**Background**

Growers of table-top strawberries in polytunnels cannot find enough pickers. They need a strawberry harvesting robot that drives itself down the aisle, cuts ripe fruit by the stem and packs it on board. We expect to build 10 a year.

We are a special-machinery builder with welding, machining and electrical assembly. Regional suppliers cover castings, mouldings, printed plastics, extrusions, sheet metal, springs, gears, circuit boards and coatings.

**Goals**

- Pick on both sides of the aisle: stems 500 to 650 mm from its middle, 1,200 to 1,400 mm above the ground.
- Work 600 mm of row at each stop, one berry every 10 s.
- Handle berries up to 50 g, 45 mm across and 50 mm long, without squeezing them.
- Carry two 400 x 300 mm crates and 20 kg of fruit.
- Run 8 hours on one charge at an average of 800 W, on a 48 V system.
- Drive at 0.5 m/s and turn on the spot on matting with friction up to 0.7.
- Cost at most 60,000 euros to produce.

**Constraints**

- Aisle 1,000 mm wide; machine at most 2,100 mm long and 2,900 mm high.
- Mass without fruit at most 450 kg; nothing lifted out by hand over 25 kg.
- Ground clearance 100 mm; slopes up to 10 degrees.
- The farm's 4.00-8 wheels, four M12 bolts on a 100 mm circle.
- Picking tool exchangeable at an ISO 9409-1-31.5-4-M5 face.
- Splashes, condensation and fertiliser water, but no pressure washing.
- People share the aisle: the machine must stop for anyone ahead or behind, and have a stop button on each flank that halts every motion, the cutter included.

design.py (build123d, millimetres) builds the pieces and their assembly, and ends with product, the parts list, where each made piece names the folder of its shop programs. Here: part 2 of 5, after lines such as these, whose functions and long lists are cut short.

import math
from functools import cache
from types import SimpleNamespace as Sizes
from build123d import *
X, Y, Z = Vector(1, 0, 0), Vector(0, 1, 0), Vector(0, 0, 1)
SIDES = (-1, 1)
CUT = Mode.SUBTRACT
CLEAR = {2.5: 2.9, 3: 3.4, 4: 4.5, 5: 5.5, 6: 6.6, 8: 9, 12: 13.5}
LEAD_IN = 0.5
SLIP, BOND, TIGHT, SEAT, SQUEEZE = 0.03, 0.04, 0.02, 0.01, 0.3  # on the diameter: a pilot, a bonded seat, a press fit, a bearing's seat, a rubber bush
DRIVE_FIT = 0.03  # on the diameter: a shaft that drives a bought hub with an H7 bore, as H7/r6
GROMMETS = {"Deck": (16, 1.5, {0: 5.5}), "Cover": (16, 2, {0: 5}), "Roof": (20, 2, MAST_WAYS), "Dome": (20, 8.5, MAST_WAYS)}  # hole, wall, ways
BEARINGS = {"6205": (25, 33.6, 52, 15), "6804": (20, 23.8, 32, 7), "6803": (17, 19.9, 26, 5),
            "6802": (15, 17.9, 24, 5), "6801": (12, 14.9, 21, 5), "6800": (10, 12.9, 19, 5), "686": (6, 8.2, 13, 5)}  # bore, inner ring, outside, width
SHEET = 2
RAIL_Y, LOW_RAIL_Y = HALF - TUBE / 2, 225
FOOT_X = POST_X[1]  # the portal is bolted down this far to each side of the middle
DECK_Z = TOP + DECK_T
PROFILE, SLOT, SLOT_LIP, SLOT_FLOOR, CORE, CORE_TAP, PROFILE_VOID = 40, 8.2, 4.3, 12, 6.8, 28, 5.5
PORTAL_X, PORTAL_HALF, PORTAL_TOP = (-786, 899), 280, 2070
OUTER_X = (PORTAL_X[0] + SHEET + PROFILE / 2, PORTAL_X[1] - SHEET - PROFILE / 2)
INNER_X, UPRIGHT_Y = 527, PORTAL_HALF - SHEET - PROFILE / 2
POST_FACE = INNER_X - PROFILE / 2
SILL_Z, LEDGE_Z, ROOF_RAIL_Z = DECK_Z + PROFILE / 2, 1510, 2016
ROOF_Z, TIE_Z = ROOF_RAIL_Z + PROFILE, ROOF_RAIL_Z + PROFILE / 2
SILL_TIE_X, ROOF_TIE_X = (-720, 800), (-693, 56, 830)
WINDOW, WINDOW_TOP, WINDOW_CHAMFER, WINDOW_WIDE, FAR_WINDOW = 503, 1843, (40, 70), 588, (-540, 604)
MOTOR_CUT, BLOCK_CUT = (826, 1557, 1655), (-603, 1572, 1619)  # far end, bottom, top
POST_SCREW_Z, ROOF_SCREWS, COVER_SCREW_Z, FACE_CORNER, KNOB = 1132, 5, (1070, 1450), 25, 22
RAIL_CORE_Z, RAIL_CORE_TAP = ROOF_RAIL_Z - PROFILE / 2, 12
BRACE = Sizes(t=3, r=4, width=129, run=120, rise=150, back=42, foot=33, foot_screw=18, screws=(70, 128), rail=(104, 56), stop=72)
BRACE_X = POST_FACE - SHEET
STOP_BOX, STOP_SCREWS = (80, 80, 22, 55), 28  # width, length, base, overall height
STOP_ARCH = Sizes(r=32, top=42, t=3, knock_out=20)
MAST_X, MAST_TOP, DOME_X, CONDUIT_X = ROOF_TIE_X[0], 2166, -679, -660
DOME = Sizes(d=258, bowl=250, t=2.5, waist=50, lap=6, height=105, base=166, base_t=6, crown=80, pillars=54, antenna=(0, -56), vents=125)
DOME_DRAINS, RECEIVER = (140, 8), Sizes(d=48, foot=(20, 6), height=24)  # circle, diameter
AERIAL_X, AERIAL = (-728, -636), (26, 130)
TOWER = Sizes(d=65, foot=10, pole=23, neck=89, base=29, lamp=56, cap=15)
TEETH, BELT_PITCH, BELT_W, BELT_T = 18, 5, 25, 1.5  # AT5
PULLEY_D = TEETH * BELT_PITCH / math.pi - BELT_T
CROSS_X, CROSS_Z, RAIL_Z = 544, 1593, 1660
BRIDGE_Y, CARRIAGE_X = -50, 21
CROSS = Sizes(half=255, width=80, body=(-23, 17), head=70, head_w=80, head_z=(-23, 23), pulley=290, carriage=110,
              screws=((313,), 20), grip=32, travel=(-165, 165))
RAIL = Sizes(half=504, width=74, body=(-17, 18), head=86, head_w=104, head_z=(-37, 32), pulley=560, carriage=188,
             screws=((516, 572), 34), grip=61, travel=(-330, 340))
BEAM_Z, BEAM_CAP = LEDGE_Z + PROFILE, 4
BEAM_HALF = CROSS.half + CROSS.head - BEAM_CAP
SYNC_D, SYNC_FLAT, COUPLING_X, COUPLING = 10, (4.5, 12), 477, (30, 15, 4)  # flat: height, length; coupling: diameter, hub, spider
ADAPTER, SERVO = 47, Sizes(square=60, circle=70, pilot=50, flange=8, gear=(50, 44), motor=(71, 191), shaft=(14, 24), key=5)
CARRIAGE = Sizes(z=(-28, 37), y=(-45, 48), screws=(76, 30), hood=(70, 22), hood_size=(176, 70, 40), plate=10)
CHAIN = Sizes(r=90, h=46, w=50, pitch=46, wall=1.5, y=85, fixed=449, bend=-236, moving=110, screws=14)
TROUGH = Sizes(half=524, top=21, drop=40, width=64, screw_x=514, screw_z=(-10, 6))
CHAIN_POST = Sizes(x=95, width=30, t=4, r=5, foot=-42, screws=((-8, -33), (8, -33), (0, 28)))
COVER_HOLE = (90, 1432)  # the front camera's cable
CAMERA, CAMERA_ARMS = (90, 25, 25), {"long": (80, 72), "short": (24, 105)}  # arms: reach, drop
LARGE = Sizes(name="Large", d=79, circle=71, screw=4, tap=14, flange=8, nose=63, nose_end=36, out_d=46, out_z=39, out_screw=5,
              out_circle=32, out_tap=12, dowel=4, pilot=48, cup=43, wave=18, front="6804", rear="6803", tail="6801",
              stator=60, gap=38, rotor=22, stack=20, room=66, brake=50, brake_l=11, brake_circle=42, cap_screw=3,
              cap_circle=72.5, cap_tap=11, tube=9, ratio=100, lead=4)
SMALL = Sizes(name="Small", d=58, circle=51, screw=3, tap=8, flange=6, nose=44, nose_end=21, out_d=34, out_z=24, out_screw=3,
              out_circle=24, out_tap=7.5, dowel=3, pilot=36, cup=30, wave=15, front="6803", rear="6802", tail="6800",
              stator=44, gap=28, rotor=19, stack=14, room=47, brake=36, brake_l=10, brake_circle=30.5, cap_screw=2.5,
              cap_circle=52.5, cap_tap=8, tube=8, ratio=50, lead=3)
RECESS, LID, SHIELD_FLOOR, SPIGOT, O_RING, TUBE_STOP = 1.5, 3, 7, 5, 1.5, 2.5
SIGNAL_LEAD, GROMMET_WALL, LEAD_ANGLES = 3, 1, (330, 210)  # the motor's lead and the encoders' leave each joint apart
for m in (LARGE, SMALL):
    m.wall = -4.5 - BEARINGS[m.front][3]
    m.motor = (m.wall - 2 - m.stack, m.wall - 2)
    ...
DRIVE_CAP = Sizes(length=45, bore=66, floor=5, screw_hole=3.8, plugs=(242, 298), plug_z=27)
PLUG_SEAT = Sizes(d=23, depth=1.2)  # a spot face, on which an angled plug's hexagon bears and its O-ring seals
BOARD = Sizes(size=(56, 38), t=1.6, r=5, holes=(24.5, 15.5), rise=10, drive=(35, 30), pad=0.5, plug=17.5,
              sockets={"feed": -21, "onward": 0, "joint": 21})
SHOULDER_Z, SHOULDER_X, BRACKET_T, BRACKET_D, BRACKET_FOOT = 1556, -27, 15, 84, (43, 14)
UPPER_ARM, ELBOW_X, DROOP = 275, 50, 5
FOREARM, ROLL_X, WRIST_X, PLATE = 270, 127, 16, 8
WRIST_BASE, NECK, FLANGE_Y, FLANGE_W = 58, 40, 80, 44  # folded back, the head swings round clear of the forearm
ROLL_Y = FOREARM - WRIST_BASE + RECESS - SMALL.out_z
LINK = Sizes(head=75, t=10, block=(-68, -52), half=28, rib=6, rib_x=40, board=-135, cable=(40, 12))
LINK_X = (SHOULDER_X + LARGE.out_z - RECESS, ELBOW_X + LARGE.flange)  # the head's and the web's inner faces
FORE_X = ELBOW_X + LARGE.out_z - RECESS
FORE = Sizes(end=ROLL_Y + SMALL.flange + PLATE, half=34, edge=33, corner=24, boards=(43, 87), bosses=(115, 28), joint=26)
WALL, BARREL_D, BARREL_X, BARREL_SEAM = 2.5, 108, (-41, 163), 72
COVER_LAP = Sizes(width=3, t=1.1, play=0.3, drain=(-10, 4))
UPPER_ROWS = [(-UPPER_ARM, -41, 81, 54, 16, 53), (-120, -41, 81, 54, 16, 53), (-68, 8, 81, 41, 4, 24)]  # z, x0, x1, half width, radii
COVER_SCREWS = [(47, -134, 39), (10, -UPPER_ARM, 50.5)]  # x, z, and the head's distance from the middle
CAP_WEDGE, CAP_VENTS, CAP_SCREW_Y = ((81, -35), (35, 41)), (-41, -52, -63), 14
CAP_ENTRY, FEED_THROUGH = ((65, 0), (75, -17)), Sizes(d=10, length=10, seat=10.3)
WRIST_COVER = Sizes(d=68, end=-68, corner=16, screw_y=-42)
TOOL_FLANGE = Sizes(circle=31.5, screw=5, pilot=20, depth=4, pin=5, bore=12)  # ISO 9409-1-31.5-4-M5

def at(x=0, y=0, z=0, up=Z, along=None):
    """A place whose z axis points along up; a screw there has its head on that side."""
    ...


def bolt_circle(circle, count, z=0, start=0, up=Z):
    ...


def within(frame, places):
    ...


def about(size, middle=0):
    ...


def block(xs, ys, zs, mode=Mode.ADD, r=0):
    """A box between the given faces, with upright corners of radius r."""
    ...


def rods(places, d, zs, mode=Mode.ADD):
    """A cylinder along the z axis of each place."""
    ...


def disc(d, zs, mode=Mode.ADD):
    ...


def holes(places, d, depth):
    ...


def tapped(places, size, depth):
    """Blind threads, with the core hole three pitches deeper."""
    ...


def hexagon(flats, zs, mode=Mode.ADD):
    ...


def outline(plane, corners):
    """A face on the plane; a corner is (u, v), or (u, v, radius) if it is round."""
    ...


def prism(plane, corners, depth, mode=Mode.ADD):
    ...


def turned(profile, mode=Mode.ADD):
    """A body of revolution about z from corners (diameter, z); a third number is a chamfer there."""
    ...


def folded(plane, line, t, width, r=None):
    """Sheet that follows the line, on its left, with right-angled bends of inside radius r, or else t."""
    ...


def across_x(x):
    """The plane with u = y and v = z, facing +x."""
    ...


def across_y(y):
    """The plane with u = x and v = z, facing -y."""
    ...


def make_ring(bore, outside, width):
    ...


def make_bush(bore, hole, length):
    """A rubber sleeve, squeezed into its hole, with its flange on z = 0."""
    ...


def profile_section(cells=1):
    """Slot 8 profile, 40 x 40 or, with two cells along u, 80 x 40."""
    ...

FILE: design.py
def slot_profile(plane, span, cells=1):
    extrude(plane.offset(span[0]) * profile_section(cells), span[1] - span[0])


def joint_holes(places, through=PROFILE, sunk=SLOT_LIP):
    """For an M8 screw into the core of the next profile; its head lies on the floor of the slot."""
    holes(places, CLEAR[8], through)
    holes(places, 14, sunk)


def tie_holes(xs, z=0):
    """Opened from both sides, so that one piece serves both flanks."""
    joint_holes([at(x, side * PROFILE / 2, z, Y * side) for x in xs for side in SIDES])


def post_span(end):
    """From the outer end of the front (0) or rear (1) post to the window."""
    way = SIDES[end]
    return sorted((OUTER_X[end] + way * PROFILE / 2, way * POST_FACE))


def sill(end):
    way = SIDES[end]
    with BuildPart() as piece:
        slot_profile(Plane.YZ, post_span(end))
        joint_holes([at(x, 0, -PROFILE / 2, -Z) for x in (OUTER_X[end], way * INNER_X)])
        joint_holes([at(way * FOOT_X, 0, PROFILE / 2)])
        tie_holes([SILL_TIE_X[end]])
    return piece.part


def make_front_sill():
    return sill(0)


def make_rear_sill():
    return sill(1)


def ledge(end):
    way = SIDES[end]
    butt = OUTER_X[end] - way * PROFILE / 2
    with BuildPart() as piece:
        slot_profile(Plane.YZ, sorted((butt, way * POST_FACE)))
        joint_holes([at(way * INNER_X, 0, PROFILE / 2)])
        holes([at(butt, up=X * way)], 8, CORE_TAP)
    return piece.part


def make_front_ledge():
    return ledge(0)


def make_rear_ledge():
    return ledge(1)


def upright(z0, z1):
    slot_profile(Plane.XY, (z0, z1))
    holes([at(z=z1), at(z=z0, up=-Z)], 8, CORE_TAP)


def make_outer_upright():
    with BuildPart() as piece:
        upright(DECK_Z + PROFILE, ROOF_RAIL_Z - PROFILE)
        joint_holes([at(PROFILE / 2, 0, LEDGE_Z, X)])
    return piece.part


def make_inner_upright():
    with BuildPart() as piece:
        upright(DECK_Z + PROFILE, LEDGE_Z - PROFILE / 2)
    return piece.part


def make_mast():
    with BuildPart() as piece:
        upright(ROOF_Z + SHEET, MAST_TOP)
    return piece.part


def make_roof_rail():
    with BuildPart() as piece:
        slot_profile(Plane((0, 0, 0), Z, X), (PORTAL_X[0] + SHEET, PORTAL_X[1] - SHEET), 2)
        joint_holes([at(x, 0, PROFILE) for x in OUTER_X], 2 * PROFILE, PROFILE)
        tie_holes(ROOF_TIE_X, PROFILE / 2)
        holes([at(x - way * SHEET, 0, -PROFILE / 2, X * way) for x, way in zip(PORTAL_X, SIDES)], 8, RAIL_CORE_TAP)  # for the end covers
    return piece.part


def make_tie():
    half = UPRIGHT_Y - PROFILE / 2
    with BuildPart() as piece:
        slot_profile(Plane.ZX, (-half, half))
        holes([at(0, side * half, 0, Y * side) for side in SIDES], 8, CORE_TAP)
        joint_holes([at(0, 0, -PROFILE / 2, -Z)])  # for the mast
    return piece.part


def beam_screws(z):
    return [at(PROFILE / 2, side * UPRIGHT_Y, z) for side in SIDES]


def make_cross_beam():
    with BuildPart() as piece:
        slot_profile(Plane((0, 0, 0), X, Y), (-BEAM_HALF, BEAM_HALF), 2)
        holes(beam_screws(PROFILE / 2), CLEAR[6], PROFILE)
        holes(beam_screws(PROFILE / 2), 13, SLOT_LIP)
    return piece.part


def make_beam_cap():
    """Its pegs are barbed, and drawn plain"""
    with BuildPart() as cap:
        block(about(2 * PROFILE), about(PROFILE), (0, BEAM_CAP), r=4)
        rods([at(side * PROFILE / 2) for side in SIDES], CORE + 0.09, (-3, 0))
    return cap.part


def roof_pitch():
    return (OUTER_X[1] - OUTER_X[0]) / (ROOF_SCREWS - 1)


def face_screws():
    """As (x, z), in slots that run along x, and in slots that run upright."""
    along = [(OUTER_X[0] + k * roof_pitch(), RAIL_CORE_Z) for k in range(ROOF_SCREWS)] + [(x, SILL_Z) for x in OUTER_X]
    return along, [(x, LEDGE_Z) for x in OUTER_X] + [(side * INNER_X, POST_SCREW_Z) for side in SIDES]


def face_sheet(window):
    """window: the opening's upper part, from above the front cross beam round to above the rear one."""
    foot, notch = DECK_Z + 0.5, DECK_Z + BRACE.rise + 3
    post = [(BRACE_X - BRACE.t + BRACE.width + 3, foot, 2), (BRACE_X - BRACE.t + BRACE.width + 3, notch, 3), (WINDOW, notch, 2),
            (WINDOW, BEAM_Z - PROFILE / 2 - 2, 2), (CROSS_X + PROFILE + 2, BEAM_Z - PROFILE / 2 - 2, 2)]
    with BuildPart() as sheet:
        prism(across_y(0), [(PORTAL_X[0], foot, 2), *[(-x, z, r) for x, z, r in post], *window, *post[::-1], (PORTAL_X[1], foot, 2),
                            (PORTAL_X[1], PORTAL_TOP, FACE_CORNER), (PORTAL_X[0], PORTAL_TOP, FACE_CORNER)], SHEET)
        holes([at(x, 0, z, Y) for row in face_screws() for x, z in row], CLEAR[6], SHEET)
    return sheet.part


def window_arch(x0, x1):
    dx, dz = WINDOW_CHAMFER
    return [(x0, WINDOW_TOP - dz, 3), (x0 + dx, WINDOW_TOP, 3), (x1 - dx, WINDOW_TOP, 3), (x1, WINDOW_TOP - dz, 3)]


def make_near_face_sheet():
    (bx, b0, b1), (mx, m0, m1), beam = BLOCK_CUT, MOTOR_CUT, CROSS_X + PROFILE + 2
    return face_sheet([(-beam, b0, 2), (bx, b0, 3), (bx, b1, 3), (-WINDOW, b1, 2), *window_arch(-WINDOW, WINDOW_WIDE), (WINDOW_WIDE, m1, 2),
                       (mx, m1, 8), (mx, m0, 8), (beam, m0, 2)])


def make_far_face_sheet():
    top, beam = BLOCK_CUT[2], CROSS_X + PROFILE + 2
    return face_sheet([(-beam, top, 2), (FAR_WINDOW[0], top, 2), *window_arch(*FAR_WINDOW), (FAR_WINDOW[1], top, 3), (beam, top, 2)])


def roof_screws(z):
    return [at(OUTER_X[0] + (k + 0.5) * roof_pitch(), side * UPRIGHT_Y, z) for k in range(ROOF_SCREWS - 1) for side in SIDES]


def make_roof():
    with BuildPart() as roof:
        block((PORTAL_X[0] + SHEET, PORTAL_X[1] - SHEET), about(2 * (PORTAL_HALF - SHEET)), (0, SHEET), r=2)
        holes(roof_screws(SHEET), CLEAR[6], SHEET)
        holes([at(MAST_X, 0, SHEET)], CLEAR[8], SHEET)
        holes([at(CONDUIT_X, 0, SHEET)], GROMMETS["Roof"][0], SHEET)
    return roof.part


def cover_screws(x, zs):
    return [at(x, side * UPRIGHT_Y, z, X, Z) for side in SIDES for z in zs]


def post_cover(top, zs, more, d):
    """zs: the heights of its screws in the slots; more: the places of other holes, of diameter d."""
    half = PORTAL_HALF - SHEET
    with BuildPart() as cover:
        prism(across_x(0), [(-half, DECK_Z + 0.5, 2), (half, DECK_Z + 0.5, 2), (half, top, 2), (-half, top, 2)], SHEET)
        holes(cover_screws(SHEET, zs), CLEAR[6], SHEET)
        holes(more, d, SHEET)
    return cover.part


def make_end_cover():
    return post_cover(ROOF_Z + SHEET, COVER_SCREW_Z, cover_screws(SHEET, [RAIL_CORE_Z]), CLEAR[8])


def make_inner_cover():
    zs = (*[DECK_Z + z for z in BRACE.screws], COVER_SCREW_Z[1])
    return post_cover(BEAM_Z - PROFILE / 2 - 2, zs, [at(SHEET, *COVER_HOLE, X)], GROMMETS["Cover"][0])


def make_cover_knob():
    with BuildPart() as knob:
        disc(5, (-12, 0))
        disc(12, (0, 4))
        with Locations((0, 0, KNOB / 2 + 1)):
            Sphere(KNOB / 2)
    return knob.part


def brace_slope(hand):
    """Halfway up the slanted face, at the gusset's edge: x along the vehicle, y up the slope, z out of it."""
    return at(0, -BRACE.run / 2, BRACE.rise / 2, Vector(0, -BRACE.rise, BRACE.run).normalized()) * Pos(hand * -BRACE.t)


def slope_screws(hand, z):
    """The front-handed brace carries the stop button, the other a rail that cables are tied to."""
    if hand < 0:
        return [brace_slope(hand) * at(-BRACE.stop - BRACE.t + side * STOP_SCREWS, side * STOP_SCREWS, z) for side in SIDES]
    return [brace_slope(hand) * at(BRACE.rail[0] + BRACE.t, side * BRACE.rail[1], z) for side in SIDES]


def post_brace(hand):
    """A gusset with a foot and a slanted face; the origin is where inner cover, face sheet and deck meet."""
    b, length, bend = BRACE, math.hypot(BRACE.run, BRACE.rise), BRACE.t + BRACE.r
    sin, cos = b.rise / length, b.run / length
    toe, low = -b.run + bend * (1 + cos) / sin, bend * (1 + cos) / sin - length / 2
    high = length / 2 - 7
    crest = (brace_slope(1) * Pos(0, high, -bend)).position
    with BuildPart() as brace:
        prism(across_x(-b.t), [(toe, bend), (b.back, bend, 3), (b.back, crest.Z, 3), (crest.Y, crest.Z)], b.t)
        folded(across_y(-30), [(-b.foot, 0), (0, 0), (0, bend + 2)], b.t, -30 - toe, b.r)
        slope = Plane(brace_slope(1) * Pos(0, high) * Rot(90, 0, 0))
        folded(slope, [(b.width, 0), (0, 0), (0, -bend - 0.001)], b.t, high - low, b.r)
        prism(Plane(brace_slope(1) * Pos(0, 0, -b.t)), [(bend + 3, low - 10, 2), (b.width, low - 10, 2), (b.width, low + 1), (bend + 3, low + 1)], b.t)
        holes([at(0, PORTAL_HALF - UPRIGHT_Y, z, X) for z in b.screws], CLEAR[6], b.t)
        holes([at(-b.foot_screw, PORTAL_HALF - RAIL_Y, b.t)], CLEAR[6], b.t)
        if hand < 0:
            mirror(about=Plane.YZ, mode=Mode.REPLACE)
            holes([brace_slope(hand) * at(-b.stop - b.t)], 12.5, b.t)
        holes(slope_screws(hand, 0), CLEAR[4], b.t)
    return brace.part


def make_stop_brace():
    return post_brace(-1)


def make_plain_brace():
    return post_brace(1)


def make_cable_rail():
    with BuildPart() as rail:
        block(about(14), about(2 * BRACE.rail[1] + 16), (-8, 0), r=3)
        with GridLocations(0, 24, 1, 4):
            Box(14, 8, 6, mode=CUT)
        holes([at(0, side * BRACE.rail[1]) for side in SIDES], 4, 8)
    return rail.part


def stop_arch(mode):
    """At the lower face the base rises into the lid."""
    a, face = STOP_ARCH, -STOP_BOX[1] / 2
    with BuildSketch(across_y(face + a.t)) as arch:
        with Locations((0, a.top - a.r)):
            Circle(a.r)
        split(bisect_by=Plane.XZ.offset(-STOP_BOX[2]), keep=Keep.BOTTOM)
    extrude(arch.sketch, a.t, dir=-Y, mode=mode)


def make_stop_box():
    with BuildPart() as base:
        block(about(STOP_BOX[0]), about(STOP_BOX[1]), (0, STOP_BOX[2]), r=10)
        stop_arch(Mode.ADD)
        holes([at(0, -STOP_BOX[1] / 2, STOP_BOX[2], -Y)], STOP_ARCH.knock_out, STOP_ARCH.t / 2)
        block(about(44), about(44), (4, STOP_BOX[2]), CUT, r=4)
        disc(12, (0, 4), CUT)
        holes([at(side * STOP_SCREWS, side * STOP_SCREWS, 0, -Z) for side in SIDES], 4, 10)
    return base.part


def make_stop_lid():
    with BuildPart() as lid:
        block(about(STOP_BOX[0]), about(STOP_BOX[1]), STOP_BOX[2:], r=10)
        fillet(lid.edges().group_by(Axis.Z)[-1], 6)
        stop_arch(CUT)
        disc(30, (STOP_BOX[3], STOP_BOX[3] + 12))
        disc(20.2, (STOP_BOX[2] + 5, STOP_BOX[3] + 12), CUT)
    return lid.part


def make_stop_button():
    z = STOP_BOX[3] + 17
    with BuildPart() as button:
        revolve(outline(Plane.XZ, [(0, z - 30), (10, z - 30), (10, z), (15, z), (20, z + 8), (20, z + 20, 7), (0, z + 22)]), Axis.Z)
    return button.part


# Mast head

def pillar_places(z):
    return bolt_circle(DOME.pillars, 4, z, 45)


def aerial_places():
    return [at(x - DOME_X, 0, 0, -Z, X * side) for x, side in zip(AERIAL_X, SIDES)]


def drain_places(z):
    return bolt_circle(DOME_DRAINS[0], 4, z, 45)


def make_dome_plate():
    t = DOME.base_t
    with BuildPart() as plate:
        disc(DOME.base, (0, t))
        holes([at(MAST_X - DOME_X, 0, t)], CLEAR[8], t)
        holes([at(CONDUIT_X - DOME_X, 0, t)], GROMMETS["Dome"][0], t)
        holes([at(*DOME.antenna, t)], CLEAR[6], t)
        holes(pillar_places(t), 4, t)
        holes(aerial_places(), 6, t)
        holes(drain_places(t), DOME_DRAINS[1], t)
    return plate.part


def dome_half(d, flat, height, inset=0.0):
    """Half the section of the solid inside one shell: its flat end on z = 0, its rim at the given height."""
    r = d / 2
    with BuildSketch(Plane.XZ) as section:
        with BuildLine():
            Polyline((r - inset, height), (0, height), (0, inset), (flat / 2, inset))
            Bezier((flat / 2, inset), (0.8 * r + 0.1 * flat - 0.4 * inset, inset), (r - 2 - inset, 0.35 * height + 0.4 * inset), (r - inset, height))
        make_face()
    return section.sketch


def dome_shell(d, flat, height):
    revolve(dome_half(d, flat, height), Axis.Z)
    revolve(dome_half(d, flat, height, DOME.t), Axis.Z, mode=CUT)
    holes(pillar_places(DOME.t), CLEAR[4], DOME.t)


def make_dome_bowl():
    """Its rim stands up inside the lid, which sheds the rain; four vents air it, and dew leaves through the floor and the plate."""
    with BuildPart() as bowl:
        dome_shell(DOME.bowl, DOME.base, DOME.waist + DOME.lap)
        holes(drain_places(DOME.t), DOME_DRAINS[1], DOME.t)
        holes([at(MAST_X - DOME_X, 0, DOME.t)], 15, DOME.t)
        holes([at(CONDUIT_X - DOME_X, 0, DOME.t)], GROMMETS["Dome"][0], DOME.t)
        holes([at(*DOME.antenna, DOME.t), *[at(x - DOME_X, 0, DOME.t) for x in AERIAL_X]], CLEAR[5], DOME.t)
        holes([Rot(0, 0, 45 + 90 * k) * at(DOME.vents, 0, 11, Vector(1, 0, -1).normalized(), Y) for k in range(4)], 7, 25)
    return bowl.part


def make_dome_lid():
    with BuildPart() as lid:
        dome_shell(DOME.d, DOME.crown, DOME.height - DOME.waist)
        disc(12, (0, DOME.t), CUT)
    return lid.part


def make_satellite_antenna():
    d, (foot, rise), height = RECEIVER.d, RECEIVER.foot, RECEIVER.height
    with BuildPart() as antenna:
        turned([(5, 0), (foot, 0), (foot, rise), (d, rise), (d, height, 6), (0, height), (0, 9), (5, 9)])
    return antenna.part


def make_aerial():
    drop, length = AERIAL
    with BuildPart() as aerial:
        disc(6, (-DOME.base_t + 0.5, 0))
        disc(11, (0, drop + 5))
        with Locations(at(0, 0, drop, X)):
            Cone(4.5, 2.5, length, align=(Align.CENTER, Align.CENTER, Align.MIN))
    return aerial.part


def make_tower_stand():
    t = TOWER
    with BuildPart() as stand:
        turned([(14, 0), (t.d, 0), (t.d, t.foot, 2), (t.pole, t.foot, 2), (t.pole, t.neck), (t.d, t.neck, 5), (t.d, t.neck + t.base),
                (0, t.neck + t.base), (0, t.neck + 10), (14, t.neck + 10)])
        holes(pillar_places(t.foot), 8, 3)
        holes(pillar_places(t.neck + t.base), 7.5, t.base)  # for the screws and their driver
        holes(pillar_places(t.foot), CLEAR[4], t.foot)
    return stand.part


def make_tower_lamp():
    with BuildPart() as lamp:
        turned([(0, 0), (TOWER.d, 0, 1), (TOWER.d, TOWER.lamp, 1), (TOWER.d - 6, TOWER.lamp), (TOWER.d - 6, 3), (20, 3), (20, TOWER.lamp), (0, TOWER.lamp)])
    return lamp.part


def make_tower_cap():
    with BuildPart() as cap:
        turned([(0, 0), (TOWER.d, 0), (TOWER.d, TOWER.cap, 6), (0, TOWER.cap)])
    return cap.part


def make_camera_arm(name):
    """The foot is screwed to the face x = 0; a ball head carries a stem with a stud."""
    reach, drop = CAMERA_ARMS[name]
    root, ball = Vector(3, 24, -8), Vector(reach, 24, -36)
    with BuildPart() as arm:
        rods([at(*root, (ball - root).normalized(), Y)], 15, (0, (ball - root).length))
        block((-20, 0), (0, 40), (-40, 20), CUT)
        block((0, 5), (-10, 36), (-19, 12))
        with Locations(ball):
            Sphere(11)
        rods([at(reach, 24)], 13, (-drop, -36))
        rods([at(reach, 24)], 6, (-drop - 6, -drop))
        holes([at(5, up=X)], CLEAR[5], 5)
    return arm.part


def make_depth_camera():
    """Hung by its thread; it looks along +y."""
    length, depth, height = CAMERA
    with BuildPart() as camera:
        with BuildSketch(across_y(depth / 2)):
            with Locations((-12, -height / 2)):
                RectangleRounded(length, height, 11)
        extrude(amount=depth)
        holes([at(x - 12, depth / 2, -height / 2, Y) for x in (-30, -14, 6, 24)], 9, 1.5)
        holes([at()], 6, 7)
    return camera.part


# Belt axes and their drives

def head_screws(axis, z):
    xs, y = axis.screws
    return [at(x, side * y, z) for x in xs for side in SIDES]


def trough_screws(end, y):
    return [at(end * TROUGH.screw_x, y, z, Y * math.copysign(1, y)) for z in TROUGH.screw_z]


def make_axis_body(axis):
    z0, z1 = axis.body
    strand = PULLEY_D / 2
    with BuildPart() as body:
        block(about(2 * axis.half), about(axis.width), axis.body)
        block(about(2 * axis.half), about(BELT_W + 3), (strand - 1, z1), CUT)
        block(about(2 * axis.half), about(BELT_W + 3), (-strand - BELT_T - 0.4, strand - 4), CUT)
        for side in SIDES:
            block(about(2 * axis.half), about(10.2, side * 27), (z1 - 6.1, z1), CUT)  # guide ways
            block(about(2 * axis.half), (side * 16.5, side * (axis.width / 2 - 6)), (z0 + 2.5, z1 - 9), CUT)
            for z in about(15, (z0 + z1) / 2):
                block(about(2 * axis.half), about(6, side * axis.width / 2), about(6, z), CUT)  # sensor slots
    return body.part


def make_axis_head(axis):
    """At the +x end."""
    z1 = axis.head_z[1]
    with BuildPart() as head:
        block((axis.half, axis.half + axis.head), about(axis.head_w), axis.head_z, r=2)
        block((axis.half, axis.pulley + 17), about(BELT_W + 3), about(PULLEY_D + 5), CUT)
        rods([at(axis.pulley, up=Y)], 12.06, about(axis.head_w), CUT)
        holes([at(axis.pulley, side * axis.head_w / 2, 0, Y * side) for side in SIDES], 26, 1.5)
        holes(head_screws(axis, z1), CLEAR[6], z1 - axis.head_z[0])
        holes(head_screws(axis, z1), 11, z1 - axis.head_z[0] - axis.grip)
        if axis is RAIL:
            holes([screw for side in SIDES for screw in trough_screws(1, side * axis.head_w / 2)], 5, 12)
    return head.part


def make_axis_end_plate():
    with BuildPart() as plate:
        block(about(CROSS.head_w), CROSS.head_z, (0, 2), r=2)
        holes([at(x * 31, y * 15, 2) for x in SIDES for y in SIDES], 8, 2)
    return plate.part


def make_belt(axis):
    """Drawn without its teeth"""
    with BuildPart() as belt:
        with BuildSketch(Plane.XZ):
            SlotCenterToCenter(2 * axis.pulley, PULLEY_D + 2 * BELT_T)
            SlotCenterToCenter(2 * axis.pulley, PULLEY_D, mode=CUT)
        extrude(amount=BELT_W / 2, both=True)
    return belt.part


def hub_screw(axis):
    return at(0, 13, axis.head_w / 2 + ADAPTER - 13, Y)


def coupling_flat(end, way):
    """For the set screw, from a shaft's end inward."""
    block(about(SYNC_D), (SYNC_FLAT[0], SYNC_D), (end, end + way * SYNC_FLAT[1]), CUT)


def make_pulley(axis, stub=False, hub=False):
    """About z; the stub for the synchronising shaft points to -z, the hub for the servo to +z."""
    face = axis.head_w / 2
    with BuildPart() as pulley:
        disc(PULLEY_D, about(BELT_W + 1))
        disc(12, about(axis.head_w - 1))
        if stub:
            end = COUPLING_X + COUPLING[2] / 2 + 1 - CROSS_X
            disc(SYNC_D, (end, 0))
            coupling_flat(end, 1)
        if hub:
            disc(12, (0, face + 2))
            disc(26, (face + 2, face + ADAPTER - 4))
            disc(SERVO.shaft[0], (face + ADAPTER - SERVO.shaft[1] - 1, face + ADAPTER), CUT)
            block((0, SERVO.shaft[0] / 2 + 2.3), about(SERVO.key + SLIP), (face + ADAPTER - SERVO.shaft[1], face + ADAPTER), CUT)
            holes([hub_screw(axis)], 5, 13)
    return pulley.part


def belt_clamp(axis):
    block(about(60), about(BELT_W), (PULLEY_D / 2 + BELT_T, axis.body[1] + 1))
    for side in SIDES:
        block(about(axis.carriage - 10), about(10, side * 27), (axis.body[1] - 6, axis.body[1] + 1))


def bridge_screws(z):
    return [at(x * RAIL.screws[1], y * (RAIL.screws[0][1] - CROSS_X), z) for x in SIDES for y in SIDES]


def make_cross_carriage():
    top = RAIL_Z + RAIL.head_z[0] - CROSS_Z
    with BuildPart() as carriage:
        block(about(CROSS.carriage), about(CROSS.width), (CROSS.body[1] + 0.1, top), r=3)
        belt_clamp(CROSS)
        holes(bridge_screws(top), 6, 11)
    return carriage.part


def plate_screws(z):
    return [at(x * CARRIAGE.screws[0], y * CARRIAGE.screws[1], z, -Z) for x in SIDES for y in SIDES]


def hood_screws(z):
    return [at(side * CARRIAGE.hood[0], side * CARRIAGE.hood[1], z) for side in SIDES]


def post_screws(y):
    return [at(CHAIN_POST.x - CARRIAGE_X + x, y, z, -Y) for x, z in CHAIN_POST.screws]


def make_rail_carriage():
    (y0, y1), (z0, z1) = CARRIAGE.y, CARRIAGE.z
    with BuildPart() as carriage:
        block(about(RAIL.carriage), CARRIAGE.y, CARRIAGE.z, r=2)
        block(about(RAIL.carriage), (y0, RAIL.width / 2 + 0.1), (RAIL.body[0] - 0.1, RAIL.body[1] + 0.1), CUT)
        belt_clamp(RAIL)
        block(about(90), about(30), (z1, z1 + 20), r=3)  # belt tensioner
        holes(plate_screws(z0), 6, RAIL.body[0] - z0)
        holes(hood_screws(z1), 4, 11)
        holes(post_screws(y0)[2:], 4, 11)
    return carriage.part


def make_buffer():
    with BuildPart() as buffer:
        block(about(14), about(40), (0, 11), r=3)
    return buffer.part


def make_servo_adapter():
    with BuildPart() as adapter:
        block(about(46), about(46), (0, ADAPTER), r=3)
        block(about(SERVO.square), about(SERVO.square), (ADAPTER - SERVO.flange, ADAPTER), r=4)
        disc(40, (0, ADAPTER), CUT)
        holes([at(z=ADAPTER)], SERVO.pilot, 3.5)
        holes([at(0, 23, ADAPTER - 13, Y)], 9, 23)
        holes(bolt_circle(SERVO.circle, 4, ADAPTER, 45), 4, SERVO.flange)
    return adapter.part


def servo_section(zs):
    block(about(SERVO.square), about(SERVO.square), zs, r=4)
    rods(bolt_circle(SERVO.circle + 12, 4, 0, 45), 22, zs, CUT)  # room for the driver


def make_servo_gear():
    with BuildPart() as gear:
        block(about(SERVO.square), about(SERVO.square), (0, SERVO.flange), r=4)
        disc(SERVO.pilot - SLIP, (-3, 0))
        disc(SERVO.gear[0], (0, SERVO.gear[1]))
        servo_section((SERVO.gear[1], SERVO.motor[0]))
        disc(SERVO.shaft[0] + 0.1, (-3, 20), CUT)
        holes(bolt_circle(SERVO.circle, 4, SERVO.flange, 45), CLEAR[4], SERVO.flange)
    return gear.part


def make_servo_motor():
    with BuildPart() as motor:
        servo_section(SERVO.motor)
        block(about(22), (30, 52), (SERVO.motor[1] - 36, SERVO.motor[1] - 12), r=4)  # hybrid socket
    return motor.part


def make_servo_shaft():
    with BuildPart() as shaft:
        turned([(0, -SERVO.shaft[1]), (SERVO.shaft[0] - SLIP, -SERVO.shaft[1], LEAD_IN), (SERVO.shaft[0] - SLIP, 19.9), (0, 19.9)])
        block((0, SERVO.shaft[0] / 2 + 2), about(SERVO.key), (2 - SERVO.shaft[1], -6))  # its key
    return shaft.part


def coupling_screw():
    return at(0, COUPLING[0] / 2, (COUPLING[1] + COUPLING[2]) / 2, Y)


def make_coupling_hub():
    """Drawn without the claws that reach into the spider"""
    d, hub, spider = COUPLING
    with BuildPart() as piece:
        turned([(SYNC_D, spider / 2), (d, spider / 2), (d, spider / 2 + hub, 1), (SYNC_D, spider / 2 + hub, LEAD_IN)])
        holes([coupling_screw()], 4, d / 2)
    return piece.part


def make_sync_shaft():
    half = COUPLING_X - COUPLING[2] / 2 - 1
    with BuildPart() as shaft:
        disc(SYNC_D, (-half, half))
        for side in SIDES:
            coupling_flat(side * half, -side)
    return shaft.part


# Carriage and cable chain: the trough and the chain about the middle of the rail, the rest about the carriage

def chain_screws(x, z, up=Z):
    return [at(x, CHAIN.y + side * CHAIN.screws, z, up) for side in SIDES]


def chain_ends():
    """Where the chain's floor lies on the trough and on the post."""
    return (CHAIN.fixed - CHAIN.pitch / 2, TROUGH.top), (CHAIN_POST.x, TROUGH.top + 2 * CHAIN.r)


def make_chain_trough():
    y = RAIL.head_w / 2
    with BuildPart() as trough:
        folded(across_x(-TROUGH.half), [(y + TROUGH.width, TROUGH.top), (y, TROUGH.top), (y, TROUGH.top - TROUGH.drop)], SHEET, 2 * TROUGH.half)
        holes([screw for end in SIDES for screw in trough_screws(end, y + SHEET)], CLEAR[5], SHEET)
        holes(chain_screws(*chain_ends()[0]), CLEAR[5], SHEET)
    return trough.part


def make_chain_post():
    p, y, top = CHAIN_POST, CARRIAGE.y[0], chain_ends()[1][1]
    x = p.x - CARRIAGE_X
    with BuildPart() as post:
        folded(across_x(x - p.width / 2), [(y, p.foot), (y, top - p.t), (CHAIN.y + CHAIN.w / 2, top - p.t)], p.t, p.width, p.r)
        holes(post_screws(y - p.t), CLEAR[4], p.t)
        holes(chain_screws(x, top), CLEAR[5], p.t)
        holes([at(x, y - p.t, z, -Y) for z in (65, 100, 135)], CLEAR[5], p.t)  # for cable ties
    return post.part


def make_cable_chain():
    """Side plates and cross bars of all links as one piece"""
    c, low = CHAIN, TROUGH.top + CHAIN.h / 2
    run = lambda x0, x1, z: [Vector(x0 + (x1 - x0) * k / n, z) for n in [round(abs(x1 - x0) / c.pitch)] for k in range(n + 1)]
    bend = [Vector(c.bend, low + c.r) + Vector(0, -c.r).rotate(Axis.Z, -30 * k) for k in range(1, 6)]
    pins = [*run(c.fixed, c.bend, low), *bend, *run(c.bend, c.moving, low + 2 * c.r)]
    links = [Location(((a + b) / 2), math.degrees(math.atan2((b - a).Y, (b - a).X))) for a, b in zip(pins, pins[1:])]
    with BuildSketch() as plates:
        for link, a, b in zip(links, pins, pins[1:]):
            with Locations(link):
                Rectangle((b - a).length - 3, c.h)
        with Locations(*pins[1:-1]):
            Circle(c.h / 2 - 2)
    with BuildSketch() as bars:
        with Locations(*[link * Pos(0, side * (c.h - c.wall) / 2) for link in links[1:-1] for side in SIDES]):
            Rectangle(c.pitch / 2, c.wall)
        with Locations(links[0] * Pos(0, (c.h - c.wall) / 2), links[-1] * Pos(0, -(c.h - c.wall) / 2)):
            Rectangle(c.pitch - 6, c.wall)
    with BuildPart() as chain:
        extrude(across_y(c.y + c.w / 2) * bars.sketch, c.w, dir=-Y)
        for y in (c.y + c.w / 2, c.y - c.w / 2 + c.wall):
            extrude(across_y(y) * plates.sketch, c.wall, dir=-Y)
        holes([screw for x, z in chain_ends() for screw in chain_screws(x, z + c.wall)], CLEAR[5], c.wall)
    return chain.part


def bracket_fixings(z):
    """Two rows of three screws and two dowels between the carriage plate and the shoulder bracket, about the carriage."""
    x = SHOULDER_X + LARGE.flange + BRACKET_T / 2 - CARRIAGE_X
    rows = (x, x + BRACKET_T - BRACKET_FOOT[0])
    return [at(row, y, z) for row in rows for y in (-30, 0, 30)], [at(x, y, z) for y in (-15, 15)]


def make_carriage_plate():
    top, t = CARRIAGE.z[0], CARRIAGE.plate
    screws, dowels = bracket_fixings(top)
    with BuildPart() as plate:
        block(about(RAIL.carriage), about(-2 * CARRIAGE.y[0]), (top - t, top), r=4)
        holes(plate_screws(top - t), CLEAR[6], t)
        holes(screws, CLEAR[5], t)
        holes(screws, 10, 5.5)
        holes(dowels, 4 + TIGHT, t)
        tapped(post_screws(CARRIAGE.y[0])[:2], 4, 8)
    return plate.part


def make_carriage_hood():
    (length, width, height), z = CARRIAGE.hood_size, CARRIAGE.z[1]
    with BuildPart() as hood:
        for inset, mode in ((0, Mode.ADD), (2, CUT)):
            x, top = length / 2 - inset, z + height - inset
            prism(across_y(width / 2 - inset), [(-x, z), (x, z), (x, top, 6 - inset), (-x + 45, top, 12 - inset), (-x, top - 26, 6 - inset)], width - 2 * inset, mode)
        for place in hood_screws(z):
            rods([place], 13, (0, 19 if place.position.X < 0 else height - 1))
            rods([place], 9, (4, height), CUT)
        holes(hood_screws(z + 4), CLEAR[4], 4)
    return hood.part


def make_shoulder_bracket():
    """About the carriage. Its foot reaches over the shoulder's housing: the joint stays shut to 190 N m, twice what the rail's peak force gives."""
    x, axis, top = SHOULDER_X + LARGE.flange - CARRIAGE_X, SHOULDER_Z - RAIL_Z, CARRIAGE.z[0] - CARRIAGE.plate
    seat = at(x + BRACKET_T, 0, axis, X)
    screws, dowels = bracket_fixings(top)
    with BuildPart() as bracket:
        rods([seat], BRACKET_D, (-BRACKET_T, 0))
        block((x, x + BRACKET_T), about(BRACKET_D), (axis, top))
        block((x + BRACKET_T - BRACKET_FOOT[0], x), about(BRACKET_D), (top - BRACKET_FOOT[1], top))
        gear_seat(LARGE, seat, BRACKET_T)
        tapped(screws, 5, BRACKET_FOOT[1])
        holes(dowels, 4 - TIGHT, 7)
    return bracket.part


# Joint modules: shoulder and elbow take the large size, roll and wrist the small one

def gear_screws(m, z=0):
    return bolt_circle(m.circle, 6, z, 0 if m is LARGE else 30)


def output_fixings(m, z=0):
    return bolt_circle(m.out_circle, 6, z), bolt_circle(m.out_circle, 1, z, 30)


def cap_screws(m, z):
    return bolt_circle(m.cap_circle, 4, z, 45, -Z)


def brake_screws(m, z):
    return bolt_circle(m.brake_circle, 3, z, 30, -Z)

def lead_places(m, z, up=Z):
    return [Rot(0, 0, angle) * at(m.plug_r, 0, z, up) for angle in LEAD_ANGLES]


def gear_seat(m, face, t):
    """In a plate t thick: the bore for a gear's nose and its six screws, whose heads lie on face."""
    holes([face], m.nose, t)
    holes(within(face, gear_screws(m)), CLEAR[m.screw], t)


def output_seat(m, output, t):
    """In a plate t thick: the pilot, screws, dowel and cable way for the output face of a gear."""
    screws, dowels = output_fixings(m, t - RECESS)
    rods([output], m.out_d, (-RECESS, 0), CUT)
    holes([output * at(z=t - RECESS)], m.bush, t)
    holes(within(output, screws), CLEAR[m.out_screw], t)
    holes(within(output, dowels), m.dowel + TIGHT, t)


def side_screws():
    """In the large housing: they hold the arm's covers at the elbow, and are plugged at the shoulder."""
    return [at(side * LARGE.d / 2, 0, COVER_SCREWS[1][0] - ELBOW_X, X * side) for side in SIDES]


def make_joint_housing(m):
    """Its end faces, and the drive cap's, are closed with anaerobic sealant, which is not drawn"""
    seat, c = BEARINGS[m.front][2], LEAD_IN
    with BuildPart() as housing:
        turned([(m.pilot, 0, c), (m.d, 0, c), (m.d, m.back, c), (m.room, m.back, c), (m.room, m.floor + 0.5), (m.stator, m.floor + 0.5, c),
                (m.stator, m.motor[1]), (m.stator - 6, m.motor[1]), (m.stator - 6, m.wall), (seat, m.wall, c), (seat, -4.5), (seat - 3, -4.5),
                (seat - 3, -3), (m.pilot, -3)])
        tapped(gear_screws(m), m.screw, m.tap)
        tapped(cap_screws(m, m.back), m.cap_screw, m.cap_tap)
        if m is LARGE:
            holes(side_screws(), 3, 8)
    return housing.part


def make_rotor_shaft(m):
    front, collar, *_ = BEARINGS[m.front]
    front, rear, tip, end, c = front + SEAT, BEARINGS[m.rear][0] + SEAT, m.flange + 1, m.brake_z[0] - 3.5, 0.3
    with BuildPart() as shaft:
        turned([(m.shaft + 1, tip, c), (m.wave + DRIVE_FIT, tip, c), (m.wave + DRIVE_FIT, -2), (front, -2, c), (front, m.wall), (collar, m.wall),
                (collar, m.motor[1]), (m.rotor - BOND, m.motor[1]), (m.rotor - BOND, m.floor, c), (rear, m.floor), (rear, m.brake_z[1], c),
                (m.hub - BOND, m.brake_z[1]), (m.hub - BOND, end + 2.5, c), (m.hub - 1 - BOND, end + 2.5), (m.hub - 1 - BOND, end, c),
                (m.shaft + 1, end, c)])
    return shaft.part


def make_bearing_shield(m):
    """A cup: it carries the rear bearing in its floor and the brake and encoders inside."""
    seat, c, floor = BEARINGS[m.rear][2], LEAD_IN, m.floor - SHIELD_FLOOR
    with BuildPart() as shield:
        turned([(seat, m.floor, c), (m.room - SLIP, m.floor, c), (m.room - SLIP, m.back), (m.d, m.back, 0.3), (m.d, m.back - LID, 0.3),
                (m.cup_bore, m.back - LID, 0.8), (m.cup_bore, floor), (seat - 3, floor), (seat - 3, m.floor - 5.5), (seat, m.floor - 5.5)])
        holes(cap_screws(m, m.back - LID), CLEAR[m.cap_screw], LID)
        holes(brake_screws(m, floor), m.cap_screw, SHIELD_FLOOR)
        holes([at(0, m.lead_r, m.floor)], m.lead, SHIELD_FLOOR)
    return shield.part


def make_end_cap(m):
    _, _, seat, width = BEARINGS[m.tail]
    face, inner, c = m.back - LID, m.back - LID + SPIGOT, LEAD_IN
    spigot = m.cup_bore - SLIP
    with BuildPart() as cap:
        turned([(seat, inner, c), (spigot, inner, c), (spigot, face + 3.5), (m.groove, face + 3.5), (m.groove, face + 1.5), (spigot, face + 1.5),
                (spigot, face), (m.d, face, 0.3), (m.d, m.end, c), (m.mouth, m.end, c), (m.mouth, inner - width - 0.3), (seat, inner - width - 0.3)])
        holes(cap_screws(m, m.end), CLEAR[m.cap_screw], LID)
        for place, lead in zip(lead_places(m, inner), m.leads):
            holes([place], lead + 2 * GROMMET_WALL, SPIGOT + LID)
    return cap.part


def make_lead_grommet(lead):
    return make_bush(lead, lead + 2 * GROMMET_WALL, SPIGOT + LID)


def make_output_shaft(m):
    """A tube that turns with the output and keeps the cables off the rotor.

    Its collar sets the output encoder's ring on one side and the tail bearing on the other; its front end stops in the gear.
    """
    d, front, end, collar = m.shaft + SEAT, m.out_z - TUBE_STOP, m.end + LID - 0.3, (m.reader - 3.5, m.back - LID + BEARINGS[m.tail][3])
    with BuildPart() as shaft:
        turned([(m.tube, front, 0.3), (d, front, 0.3), (d, collar[0]), (m.shaft + 1.6, collar[0]), (m.shaft + 1.6, collar[1]), (d, collar[1]),
                (d, end, 0.3), (m.tube, end, 0.3)])
    return shaft.part


def roller_race(m, grow):
    z, size = (m.cup_end + m.nose_end - 3) / 2, m.d / 28 + grow
    return [(m.out_d - 2 * size, z), (m.out_d, z - size), (m.out_d + 2 * size, z), (m.out_d, z + size)]


def make_circular_spline(m):
    with BuildPart() as spline:
        turned([(m.cup + 0.1, -2.5), (m.pilot - SLIP, -2.5, LEAD_IN), (m.pilot - SLIP, 0), (m.d, 0, 0.3), (m.d, m.flange, 0.3), (m.nose - SLIP, m.flange),
                (m.nose - SLIP, m.nose_end, LEAD_IN), (m.out_d + 6, m.nose_end), (m.out_d + 6, m.nose_end - 2.5), (m.out_d + 0.1, m.nose_end - 2.5),
                (m.out_d + 0.1, m.cup_end), (m.cup + 2, m.cup_end), (m.cup + 2, m.flange), (m.cup + 0.1, m.flange)])
        turned(roller_race(m, 0), CUT)
        holes(gear_screws(m, m.flange), CLEAR[m.screw], m.flange)
    return spline.part


def make_flexspline(m):
    screws, dowels = output_fixings(m, m.out_z)
    with BuildPart() as cup:
        turned([(m.cup - 1, -1.5), (m.cup, -1.5), (m.cup, m.cup_end + 0.1), (m.out_d - SLIP, m.cup_end + 0.1), (m.out_d - SLIP, m.out_z, LEAD_IN),
                (m.tube, m.out_z), (m.tube, m.out_z - TUBE_STOP), (m.shaft + BOND, m.out_z - TUBE_STOP), (m.shaft + BOND, m.cup_end - 1),
                (m.cup - 1, m.cup_end - 1)])
        turned(roller_race(m, 0.05), CUT)
        holes(screws, m.out_screw, m.out_tap)
        holes(dowels, m.dowel, m.dowel + 2)
    return cup.part


def make_crossed_rollers(m):
    with BuildPart() as rollers:
        turned(roller_race(m, 0))
    return rollers.part


def make_wave_generator(m):
    return make_ring(m.wave, m.cup - 1.1, m.flange + 3)


def make_stator(m):
    """The stack between its two end windings."""
    z0, z1 = m.motor
    with BuildPart() as stator:
        turned([(m.gap + 0.8, z0 + 3), (m.gap + 3, z0), (m.stator - 4, z0), (m.stator - 4, z0 + 3), (m.stator - BOND, z0 + 3), (m.stator - BOND, z1),
                (m.gap + 3, z1), (m.gap + 0.8, z1 - 3)])
    return stator.part


def make_brake(m):
    z0, z1 = m.brake_z
    room = m.brake_circle - 5
    with BuildPart() as brake:
        turned([(m.hub + 6, z0), (m.brake, z0), (m.brake, z1), (m.hub + 6, z1), (m.hub + 6, z1 - 1.9), (room, z1 - 1.9), (room, z1 - 4.1), (m.hub + 6, z1 - 4.1)])
        block(about(5), (-m.lead_r - 1.5, -m.brake / 2 + 1), (z0 + 3, z0 + 7))  # lead outlet
        holes(brake_screws(m, z0), CLEAR[m.cap_screw], m.brake_l)
    return brake.part


def make_brake_disc(m):
    z0, z1 = m.brake_z
    with BuildPart() as rotor:
        disc(m.hub + 4, (z0 + 1, z1))
        disc(m.brake_circle - 6, (z1 - 4, z1 - 2))
        disc(m.hub, m.brake_z, CUT)
    return rotor.part


def make_encoder_reader(m):
    """Reads the motor's ring on one face and the output's on the other, and gathers the leads of stator and brake."""
    z0, room = m.brake_z[0], m.brake_circle - 5
    with BuildPart() as reader:
        turned([(room, z0), (m.brake, z0), (m.brake, m.reader + 1.5), (m.cup_bore - 1, m.reader + 1.5), (m.cup_bore - 1, m.reader),
                (m.shaft + 2, m.reader), (m.shaft + 2, m.reader + 1.5), (room, m.reader + 1.5)])
        holes(brake_screws(m, m.reader), CLEAR[m.cap_screw], 6)
    return reader.part


def make_preload_spring(m):
    """A wave spring, drawn flat at its fitted height"""
    outside = BEARINGS[m.rear][2]
    return make_ring(outside - 3, outside - 0.3, 0.5)


def make_o_ring(m):
    with BuildPart() as ring:
        Torus((m.groove + O_RING) / 2, O_RING / 2)
    return ring.part


def board_holes(z=0):
    return [at(x * BOARD.holes[0], y * BOARD.holes[1], z) for x in SIDES for y in SIDES]


def shoulder_plugs():
    return [Rot(0, 0, angle) * at(LARGE.d / 2 - PLUG_SEAT.depth, 0, LARGE.end - DRIVE_CAP.plug_z, X, Z) for angle in DRIVE_CAP.plugs]


def make_drive_cap():
    m, cap = LARGE, DRIVE_CAP
    end = m.end - cap.length
    with BuildPart() as piece:
        turned([(cap.bore, m.end, LEAD_IN), (m.d, m.end, LEAD_IN), (m.d, end, 1), (0, end), (0, end + cap.floor), (cap.bore, end + cap.floor)])
        holes(cap_screws(m, end), DRIVE_CAP.screw_hole, cap.length)
        holes(board_holes(end + cap.floor), 2.5, cap.floor)
        rods(shoulder_plugs(), PLUG_SEAT.d, (0, 2 * PLUG_SEAT.depth), CUT)
        holes(shoulder_plugs(), 12, 10)
    return piece.part


def make_angled_plug():
    with BuildPart() as plug:
        disc(12, (-6, 0))
        hexagon(19, (0, 5))
        disc(17, (5, 21))
        with Locations((0, 0, 21)):
            Sphere(12.5)
        elbow = at(0, 0, 21, Vector(1, 0, -0.12).normalized(), Y)
        for d, zs in ((17, (0, 24)), (22, (24, 38)), (14, (38, 48))):
            rods([elbow], d, zs)
    return plug.part


def make_carrier_board():
    with BuildPart() as board:
        block(about(BOARD.size[0]), about(BOARD.size[1]), (0, BOARD.t), r=BOARD.r)
        holes(board_holes(BOARD.t), 2.7, BOARD.t)
    return board.part


def make_servo_drive():
    """Matchbox size; its pins stand up into the carrier board, its heat plate lies on the pad."""
    length, width = BOARD.drive
    with BuildPart() as drive:
        block(about(length), about(width), (BOARD.pad, 3), r=2)
        block(about(length - 2), about(width - 2), (3, BOARD.rise - 3))
        for side in SIDES:
            block(about(length - 4), about(3, side * (width / 2 - 3)), (3, BOARD.rise))
    return drive.part


def make_thermal_pad():
    """Drawn as it is squeezed from 0.65"""
    with BuildPart() as pad:
        block(about(BOARD.drive[0]), about(BOARD.drive[1]), (0, BOARD.pad), r=2)
    return pad.part


# Upper arm, about the shoulder's axis

def eye_plate(x, d, centre, strip, r=8):
    """A face across x: a round eye about centre that runs out into a strip ((y0, y1), (z0, z1))."""
    with BuildSketch() as plan:
        with Locations(centre):
            Circle(d / 2)
        with Locations(Vector(*[sum(span) / 2 for span in strip])):
            Rectangle(*[abs(b - a) for a, b in strip])
        if r:
            fillet([v for v in plan.vertices() if abs((Vector(v.X, v.Y) - Vector(*centre)).length - d / 2) < 0.01
                    and len([e for e in plan.edges().filter_by(GeomType.LINE) if e.distance_to(v) < 0.01]) == 1], r)
    return across_x(x) * plan.sketch


def elbow_board():
    return at(LINK_X[1], 0, LINK.board, -X, -Z)


def shoulder_cap_screws(x):
    return [at(x, side * CAP_SCREW_Y, sum(LINK.block) / 2, X) for side in SIDES]


def earth_stud():
    return at(LINK_X[1] + LINK.t, 0, sum(LINK.block) / 2, X)


def make_upper_link():
    (head, web), k = LINK_X, LINK
    rib_end = -UPPER_ARM + BRACKET_D / 2 + 4
    with BuildPart() as link:
        extrude(eye_plate(head, k.head, (0, 0), (about(k.head), (k.block[0], 0)), 0), k.t, dir=X)
        extrude(eye_plate(web, BRACKET_D, (0, -UPPER_ARM), (about(2 * k.half), (-UPPER_ARM, k.block[0])), 10), k.t, dir=X)
        block((head, web + k.t), about(2 * k.half), k.block)
        block((k.rib_x, web), about(2 * k.half), (rib_end, k.block[0]))
        y = k.half - k.rib
        prism(across_x(k.rib_x), [(-y, rib_end), (y, rib_end), (y, k.block[0], 10), (-y, k.block[0], 10)], web - k.rib_x, CUT)
        output_seat(LARGE, at(head + RECESS, up=X), k.t)
        gear_seat(LARGE, at(web + k.t, 0, -UPPER_ARM, X), k.t)
        holes(within(elbow_board(), board_holes()), 2.5, k.t)
        holes([at(k.cable[0], 0, k.block[1])], k.cable[1], k.block[1] - k.block[0])
        holes([at(COVER_SCREWS[0][0], side * k.half, COVER_SCREWS[0][1], Y * side) for side in SIDES], 3, k.rib)
        tapped([*shoulder_cap_screws(web + k.t), earth_stud()], 3, 9)
    return link.part


def d_section(plane, x0, x1, half, r0, r1):
    """From x0 to x1, with corners of r0 at the one end and r1 at the other."""
    return outline(plane, [(x0, -half, r0), (x1, -half, r1), (x1, half, r1), (x0, half, r0)])


@cache
def upper_arm_body(wall):
    """The upper arm's outer shape, or the room inside a wall: a rounded column that turns into the elbow's barrel."""
    elbow, r = Plane.XY.offset(-UPPER_ARM), BARREL_D / 2 - wall
    spigot, (x0, x1) = BARREL_D / 2 - WALL - 1 - wall, (BARREL_X[0] + wall, FORE_X - 1.5 + wall)
    axis = Axis(elbow.origin, X)
    with BuildPart() as body:
        loft([d_section(Plane.XY.offset(z - 0.4 * wall * (k == 1)), a + wall * (1.3 if k == 2 else 1), b - wall, half - wall, r0 - wall, r1 - wall)
              for k, (z, a, b, half, r0, r1) in enumerate(UPPER_ROWS)], ruled=True)
        rods([at(0, 0, -UPPER_ARM, X)], BARREL_D + 2 + 2 * wall, (BARREL_SEAM - wall, x1), CUT)
        revolve(outline(elbow, [(x0, 0), (x1, 0), (x1, spigot), (BARREL_SEAM - wall, spigot), (BARREL_SEAM - wall, r - 0.1),
                                (x0, r - 0.1, UPPER_ROWS[0][4] - wall)]), axis)
    return body.part


def upper_cover_screws(side):
    return [at(x, side * y, z, Y * side) for x, z, y in COVER_SCREWS]


def upper_cover(side):
    """The near cover's lip runs in under the far one, and a drain lies in their seam. All covers of the arm are bedded in sealant, which is not drawn"""
    lap, xs, zs = COVER_LAP, (-100, 100), (-400, 0)
    with BuildPart() as cover:
        add(upper_arm_body(0))
        add(upper_arm_body(WALL), mode=CUT)
        block(xs, (lap.width, -100) if side < 0 else (0.1, 100), zs, Mode.INTERSECT)
        with BuildPart(mode=CUT):
            block(xs, (-0.1, lap.width + lap.play), zs)
            add(upper_arm_body(WALL - lap.t if side < 0 else lap.t), mode=CUT if side < 0 else Mode.INTERSECT)
        holes([at(lap.drain[0], 0, -UPPER_ARM - BARREL_D / 2, -Z)], lap.drain[1], 2 * WALL)
        for screw, foot, wall in zip(upper_cover_screws(side), (LINK.half, LARGE.d / 2 - 1), (47.5, BARREL_D / 2 - 1)):
            y = abs(screw.position.Y)
            rods([screw], 10, (foot - y, wall - y))
            rods([screw], 6.5, (0, 20), CUT)
            holes([screw], CLEAR[3], 20)
        rods([at(0, 0, -UPPER_ARM, X)], LARGE.d, (0, 20), CUT)
    return cover.part


def make_near_arm_cover():
    return upper_cover(-1)


def make_far_arm_cover():
    return upper_cover(1)


def shoulder_cap_body(wall):
    (x1, z0), (xt, zt) = CAP_WEDGE
    d, x0, bottom = LINK.head + 1 + 2 * (WALL - wall), LINK_X[0], LINK.block[0] + 0.4
    with BuildPart() as body:
        extrude(eye_plate(x0, d, (0, 0), (about(d), (bottom, 0)), 0), x1 - x0, dir=X)
        way = Vector(xt - x1, 0, zt - z0)
        wedge = [d_section(Plane.XY.offset(z), x0 - 30, x - wall * k, d / 2 + 0.2, 1, UPPER_ROWS[-1][5] - wall)
                 for x, z, k in ((x1, bottom, 1), (x1, z0 - 0.3 * wall, 1), (xt, zt, way.length / way.Z))]
        loft(wedge, ruled=True, mode=Mode.INTERSECT)
    return body.part


def make_shoulder_cap():
    x = LINK_X[1] + LINK.t
    with BuildPart() as cap:
        add(shoulder_cap_body(0))
        add(shoulder_cap_body(WALL), mode=CUT)
        rods(shoulder_cap_screws(x), 9, (0, CAP_WEDGE[0][0] - x - 1))
        rods(shoulder_cap_screws(x), 6.5, (9, 20), CUT)
        rods(shoulder_cap_screws(x), CLEAR[3], (0, 20), CUT)
        for side in SIDES:
            for z in CAP_VENTS:
                block((28, 50), about(WALL, side * (LINK.head / 2 + 0.5 + WALL)), about(2.5, z), CUT)  # half through the wall, to keep spray out
        rods(cap_entries(), 15, (-FEED_THROUGH.length, 0))
        rods(cap_entries(), FEED_THROUGH.seat, (-FEED_THROUGH.length - 3, 0), CUT)
        rods([earth_stud()], 7, (0, 20), CUT)
    return cap.part


def cap_entries():
    return [at(x, 0, z, X) for x, z in CAP_ENTRY]


def make_feed_through():
    with BuildPart() as socket:
        disc(FEED_THROUGH.d, (-FEED_THROUGH.length, 0))
        hexagon(12, (0, 3))
        disc(11, (3, 20))
    return socket.part


# Forearm, about the elbow's axis

def roll_frame():
    return at(ROLL_X, ROLL_Y, 0, Y)


def forearm_boards():
    return [at(FORE_X + PLATE, y, 0, X, Z) for y in FORE.boards]


def roll_plate_fixings(x):
    y = FORE.end - PLATE / 2
    return [at(x, y, side * FORE.joint, -X) for side in SIDES], [at(x, y, 0, -X)]


def forearm_cover_screws(x):
    return [at(x, FORE.bosses[0], side * FORE.bosses[1], -X) for side in SIDES]


def forearm_end_screw(x):
    return at(x, FORE.end - PLATE / 2, 0, X)


def make_forearm_plate():
    r = BARREL_D / 2 - WALL - 0.5
    screws, dowels = roll_plate_fixings(FORE_X)
    with BuildPart() as plate:
        with BuildSketch(across_x(FORE_X)):
            with BuildLine():
                Polyline((0, -r), (FORE.end, -FORE.half), (FORE.end, FORE.half), (0, r))
                ThreePointArc((0, r), (-r, 0), (0, -r))
            make_face()
        extrude(amount=PLATE)
        prism(across_x(FORE_X + 3), [(126, -27, 8), (186, -27, 8), (186, 27, 8), (126, 27, 8)], PLATE, CUT)
        output_seat(LARGE, at(FORE_X + RECESS, up=X), PLATE)
        holes([hole for board in forearm_boards() for hole in within(board, board_holes())], 2.5, PLATE)
        holes(screws, CLEAR[4], PLATE)
        holes(dowels, 3 + TIGHT, PLATE)
        holes(forearm_cover_screws(FORE_X), CLEAR[3], PLATE)
    return plate.part


def make_roll_plate():
    x0, x1 = FORE_X + PLATE, ROLL_X + FORE.edge
    screws, dowels = roll_plate_fixings(x0)
    with BuildPart() as plate:
        prism(across_y(FORE.end), [(x0, -FORE.half), (x1, -FORE.half, FORE.corner), (x1, FORE.half, FORE.corner), (x0, FORE.half)], PLATE)
        gear_seat(SMALL, roll_frame() * Pos(0, 0, SMALL.flange + PLATE), PLATE)
        tapped(screws, 4, 10)
        holes(dowels, 3 - TIGHT, 5)
        tapped([forearm_end_screw(x1)], 3, 6.5)
    return plate.part


def forearm_body(wall):
    x0, x1, r, corner = FORE_X - 1.5, BARREL_X[1] - wall, BARREL_D / 2 - wall, 36 - wall
    tip, tip_corner = FORE.half + 0.5 + WALL - wall, FORE.corner + 0.5 + WALL - wall
    with BuildPart() as body:
        revolve(outline(Plane.XZ, [(BARREL_SEAM + 1, 0), (x1, 0), (x1, r, corner), (BARREL_SEAM + 1, r)]), Axis.X, 180)
        loft([d_section(across_y(0), x0, x1, r, 0, corner), d_section(across_y(FORE.end), x0, x1, tip, 0, tip_corner)])
    return body.part


def make_forearm_cover():
    foot = FORE_X + PLATE
    with BuildPart() as cover:
        add(forearm_body(0))
        add(forearm_body(WALL), mode=CUT)
        rods(forearm_cover_screws(foot), 9, (foot - BARREL_X[1], 0))
        add(forearm_body(0), mode=Mode.INTERSECT)
        holes(forearm_cover_screws(foot), 2.3, 11)
        end = forearm_end_screw(BARREL_X[1])
        rods([end], 7, (ROLL_X + FORE.edge - BARREL_X[1], -1))
        holes([end], CLEAR[3], 4)
    return cover.part


# Wrist, about the point where its two axes cross

def wrist_cover_screws(z):
    return [at(WRIST_X + SMALL.flange + PLATE / 2, WRIST_COVER.screw_y, side * z, Z * side) for side in SIDES]


def make_wrist_bracket():
    x = WRIST_X + SMALL.flange
    with BuildPart() as bracket:
        extrude(eye_plate(x, SMALL.d + 4, (0, 0), ((-WRIST_BASE, 0), about(NECK))), PLATE, dir=X)
        block((-NECK / 2, x), (-WRIST_BASE, PLATE - WRIST_BASE), about(NECK))
        gear_seat(SMALL, at(x + PLATE, up=X), PLATE)
        output_seat(SMALL, at(0, RECESS - WRIST_BASE, 0, Y), PLATE)
        tapped(wrist_cover_screws(NECK / 2), 3, 6.5)
    return bracket.part


def make_wrist_cover():
    c, x1 = WRIST_COVER, WRIST_X + SMALL.flange + PLATE
    with BuildPart() as cover:
        for wall, mode in ((0, Mode.ADD), (WALL, CUT)):
            with BuildPart(mode=mode) as body:
                strip = ((wall - WRIST_BASE, 0), about(NECK + 1 + 2 * (WALL - wall)))
                extrude(eye_plate(c.end + wall, c.d - 2 * wall, (0, 0), strip, 6 + wall), x1 - c.end - wall, dir=X)
                fillet(body.edges().filter_by(Axis.X).group_by(Axis.Y)[0], c.corner / 2 + 2 - wall)
                fillet(body.edges().group_by(Axis.X)[0], c.corner / 2 - wall)
        block((-NECK / 2 - 0.5, x1), (-WRIST_BASE, PLATE + 2 - WRIST_BASE), about(NECK + 1), CUT)
        rods(wrist_cover_screws(NECK / 2), 7, (0, 1))
        holes(wrist_cover_screws(NECK / 2 + 3), CLEAR[3], 3)
    return cover.part


def flange_fixings(y, up):
    """ISO 9409-1-31.5-4-M5: four screws and the pin."""
    face = at(0, y, 0, up)
    return within(face, bolt_circle(TOOL_FLANGE.circle, 4, 0, 45)), [at(0, y, -TOOL_FLANGE.circle / 2, up)]


def make_tool_bracket():
    x, f = WRIST_X + SMALL.out_z - RECESS, TOOL_FLANGE
    screws, pins = flange_fixings(FLANGE_Y, Y)
    with BuildPart() as bracket:
        extrude(eye_plate(x, FLANGE_W, (0, 0), ((0, FLANGE_Y), about(FLANGE_W)), 0), PLATE, dir=X)
        block((-FLANGE_W / 2, x), (FLANGE_Y - PLATE, FLANGE_Y), about(FLANGE_W))
        output_seat(SMALL, at(x + RECESS, up=X), PLATE)
        holes([at(0, FLANGE_Y, 0, Y)], f.pilot, f.depth)
        holes([at(0, FLANGE_Y, 0, Y)], f.bore, PLATE)
        holes(screws, f.screw, PLATE)
        holes(pins, f.pin - TIGHT, PLATE)
    return bracket.part


# Picking head

def make_centring_ring():
    f = TOOL_FLANGE
    with BuildPart() as ring:
        turned([(f.bore, 0, 0.3), (f.pilot - SLIP, 0, LEAD_IN), (f.pilot - SLIP, 2 * f.depth - 0.5, LEAD_IN), (f.bore, 2 * f.depth - 0.5, 0.3)])
    return ring.part
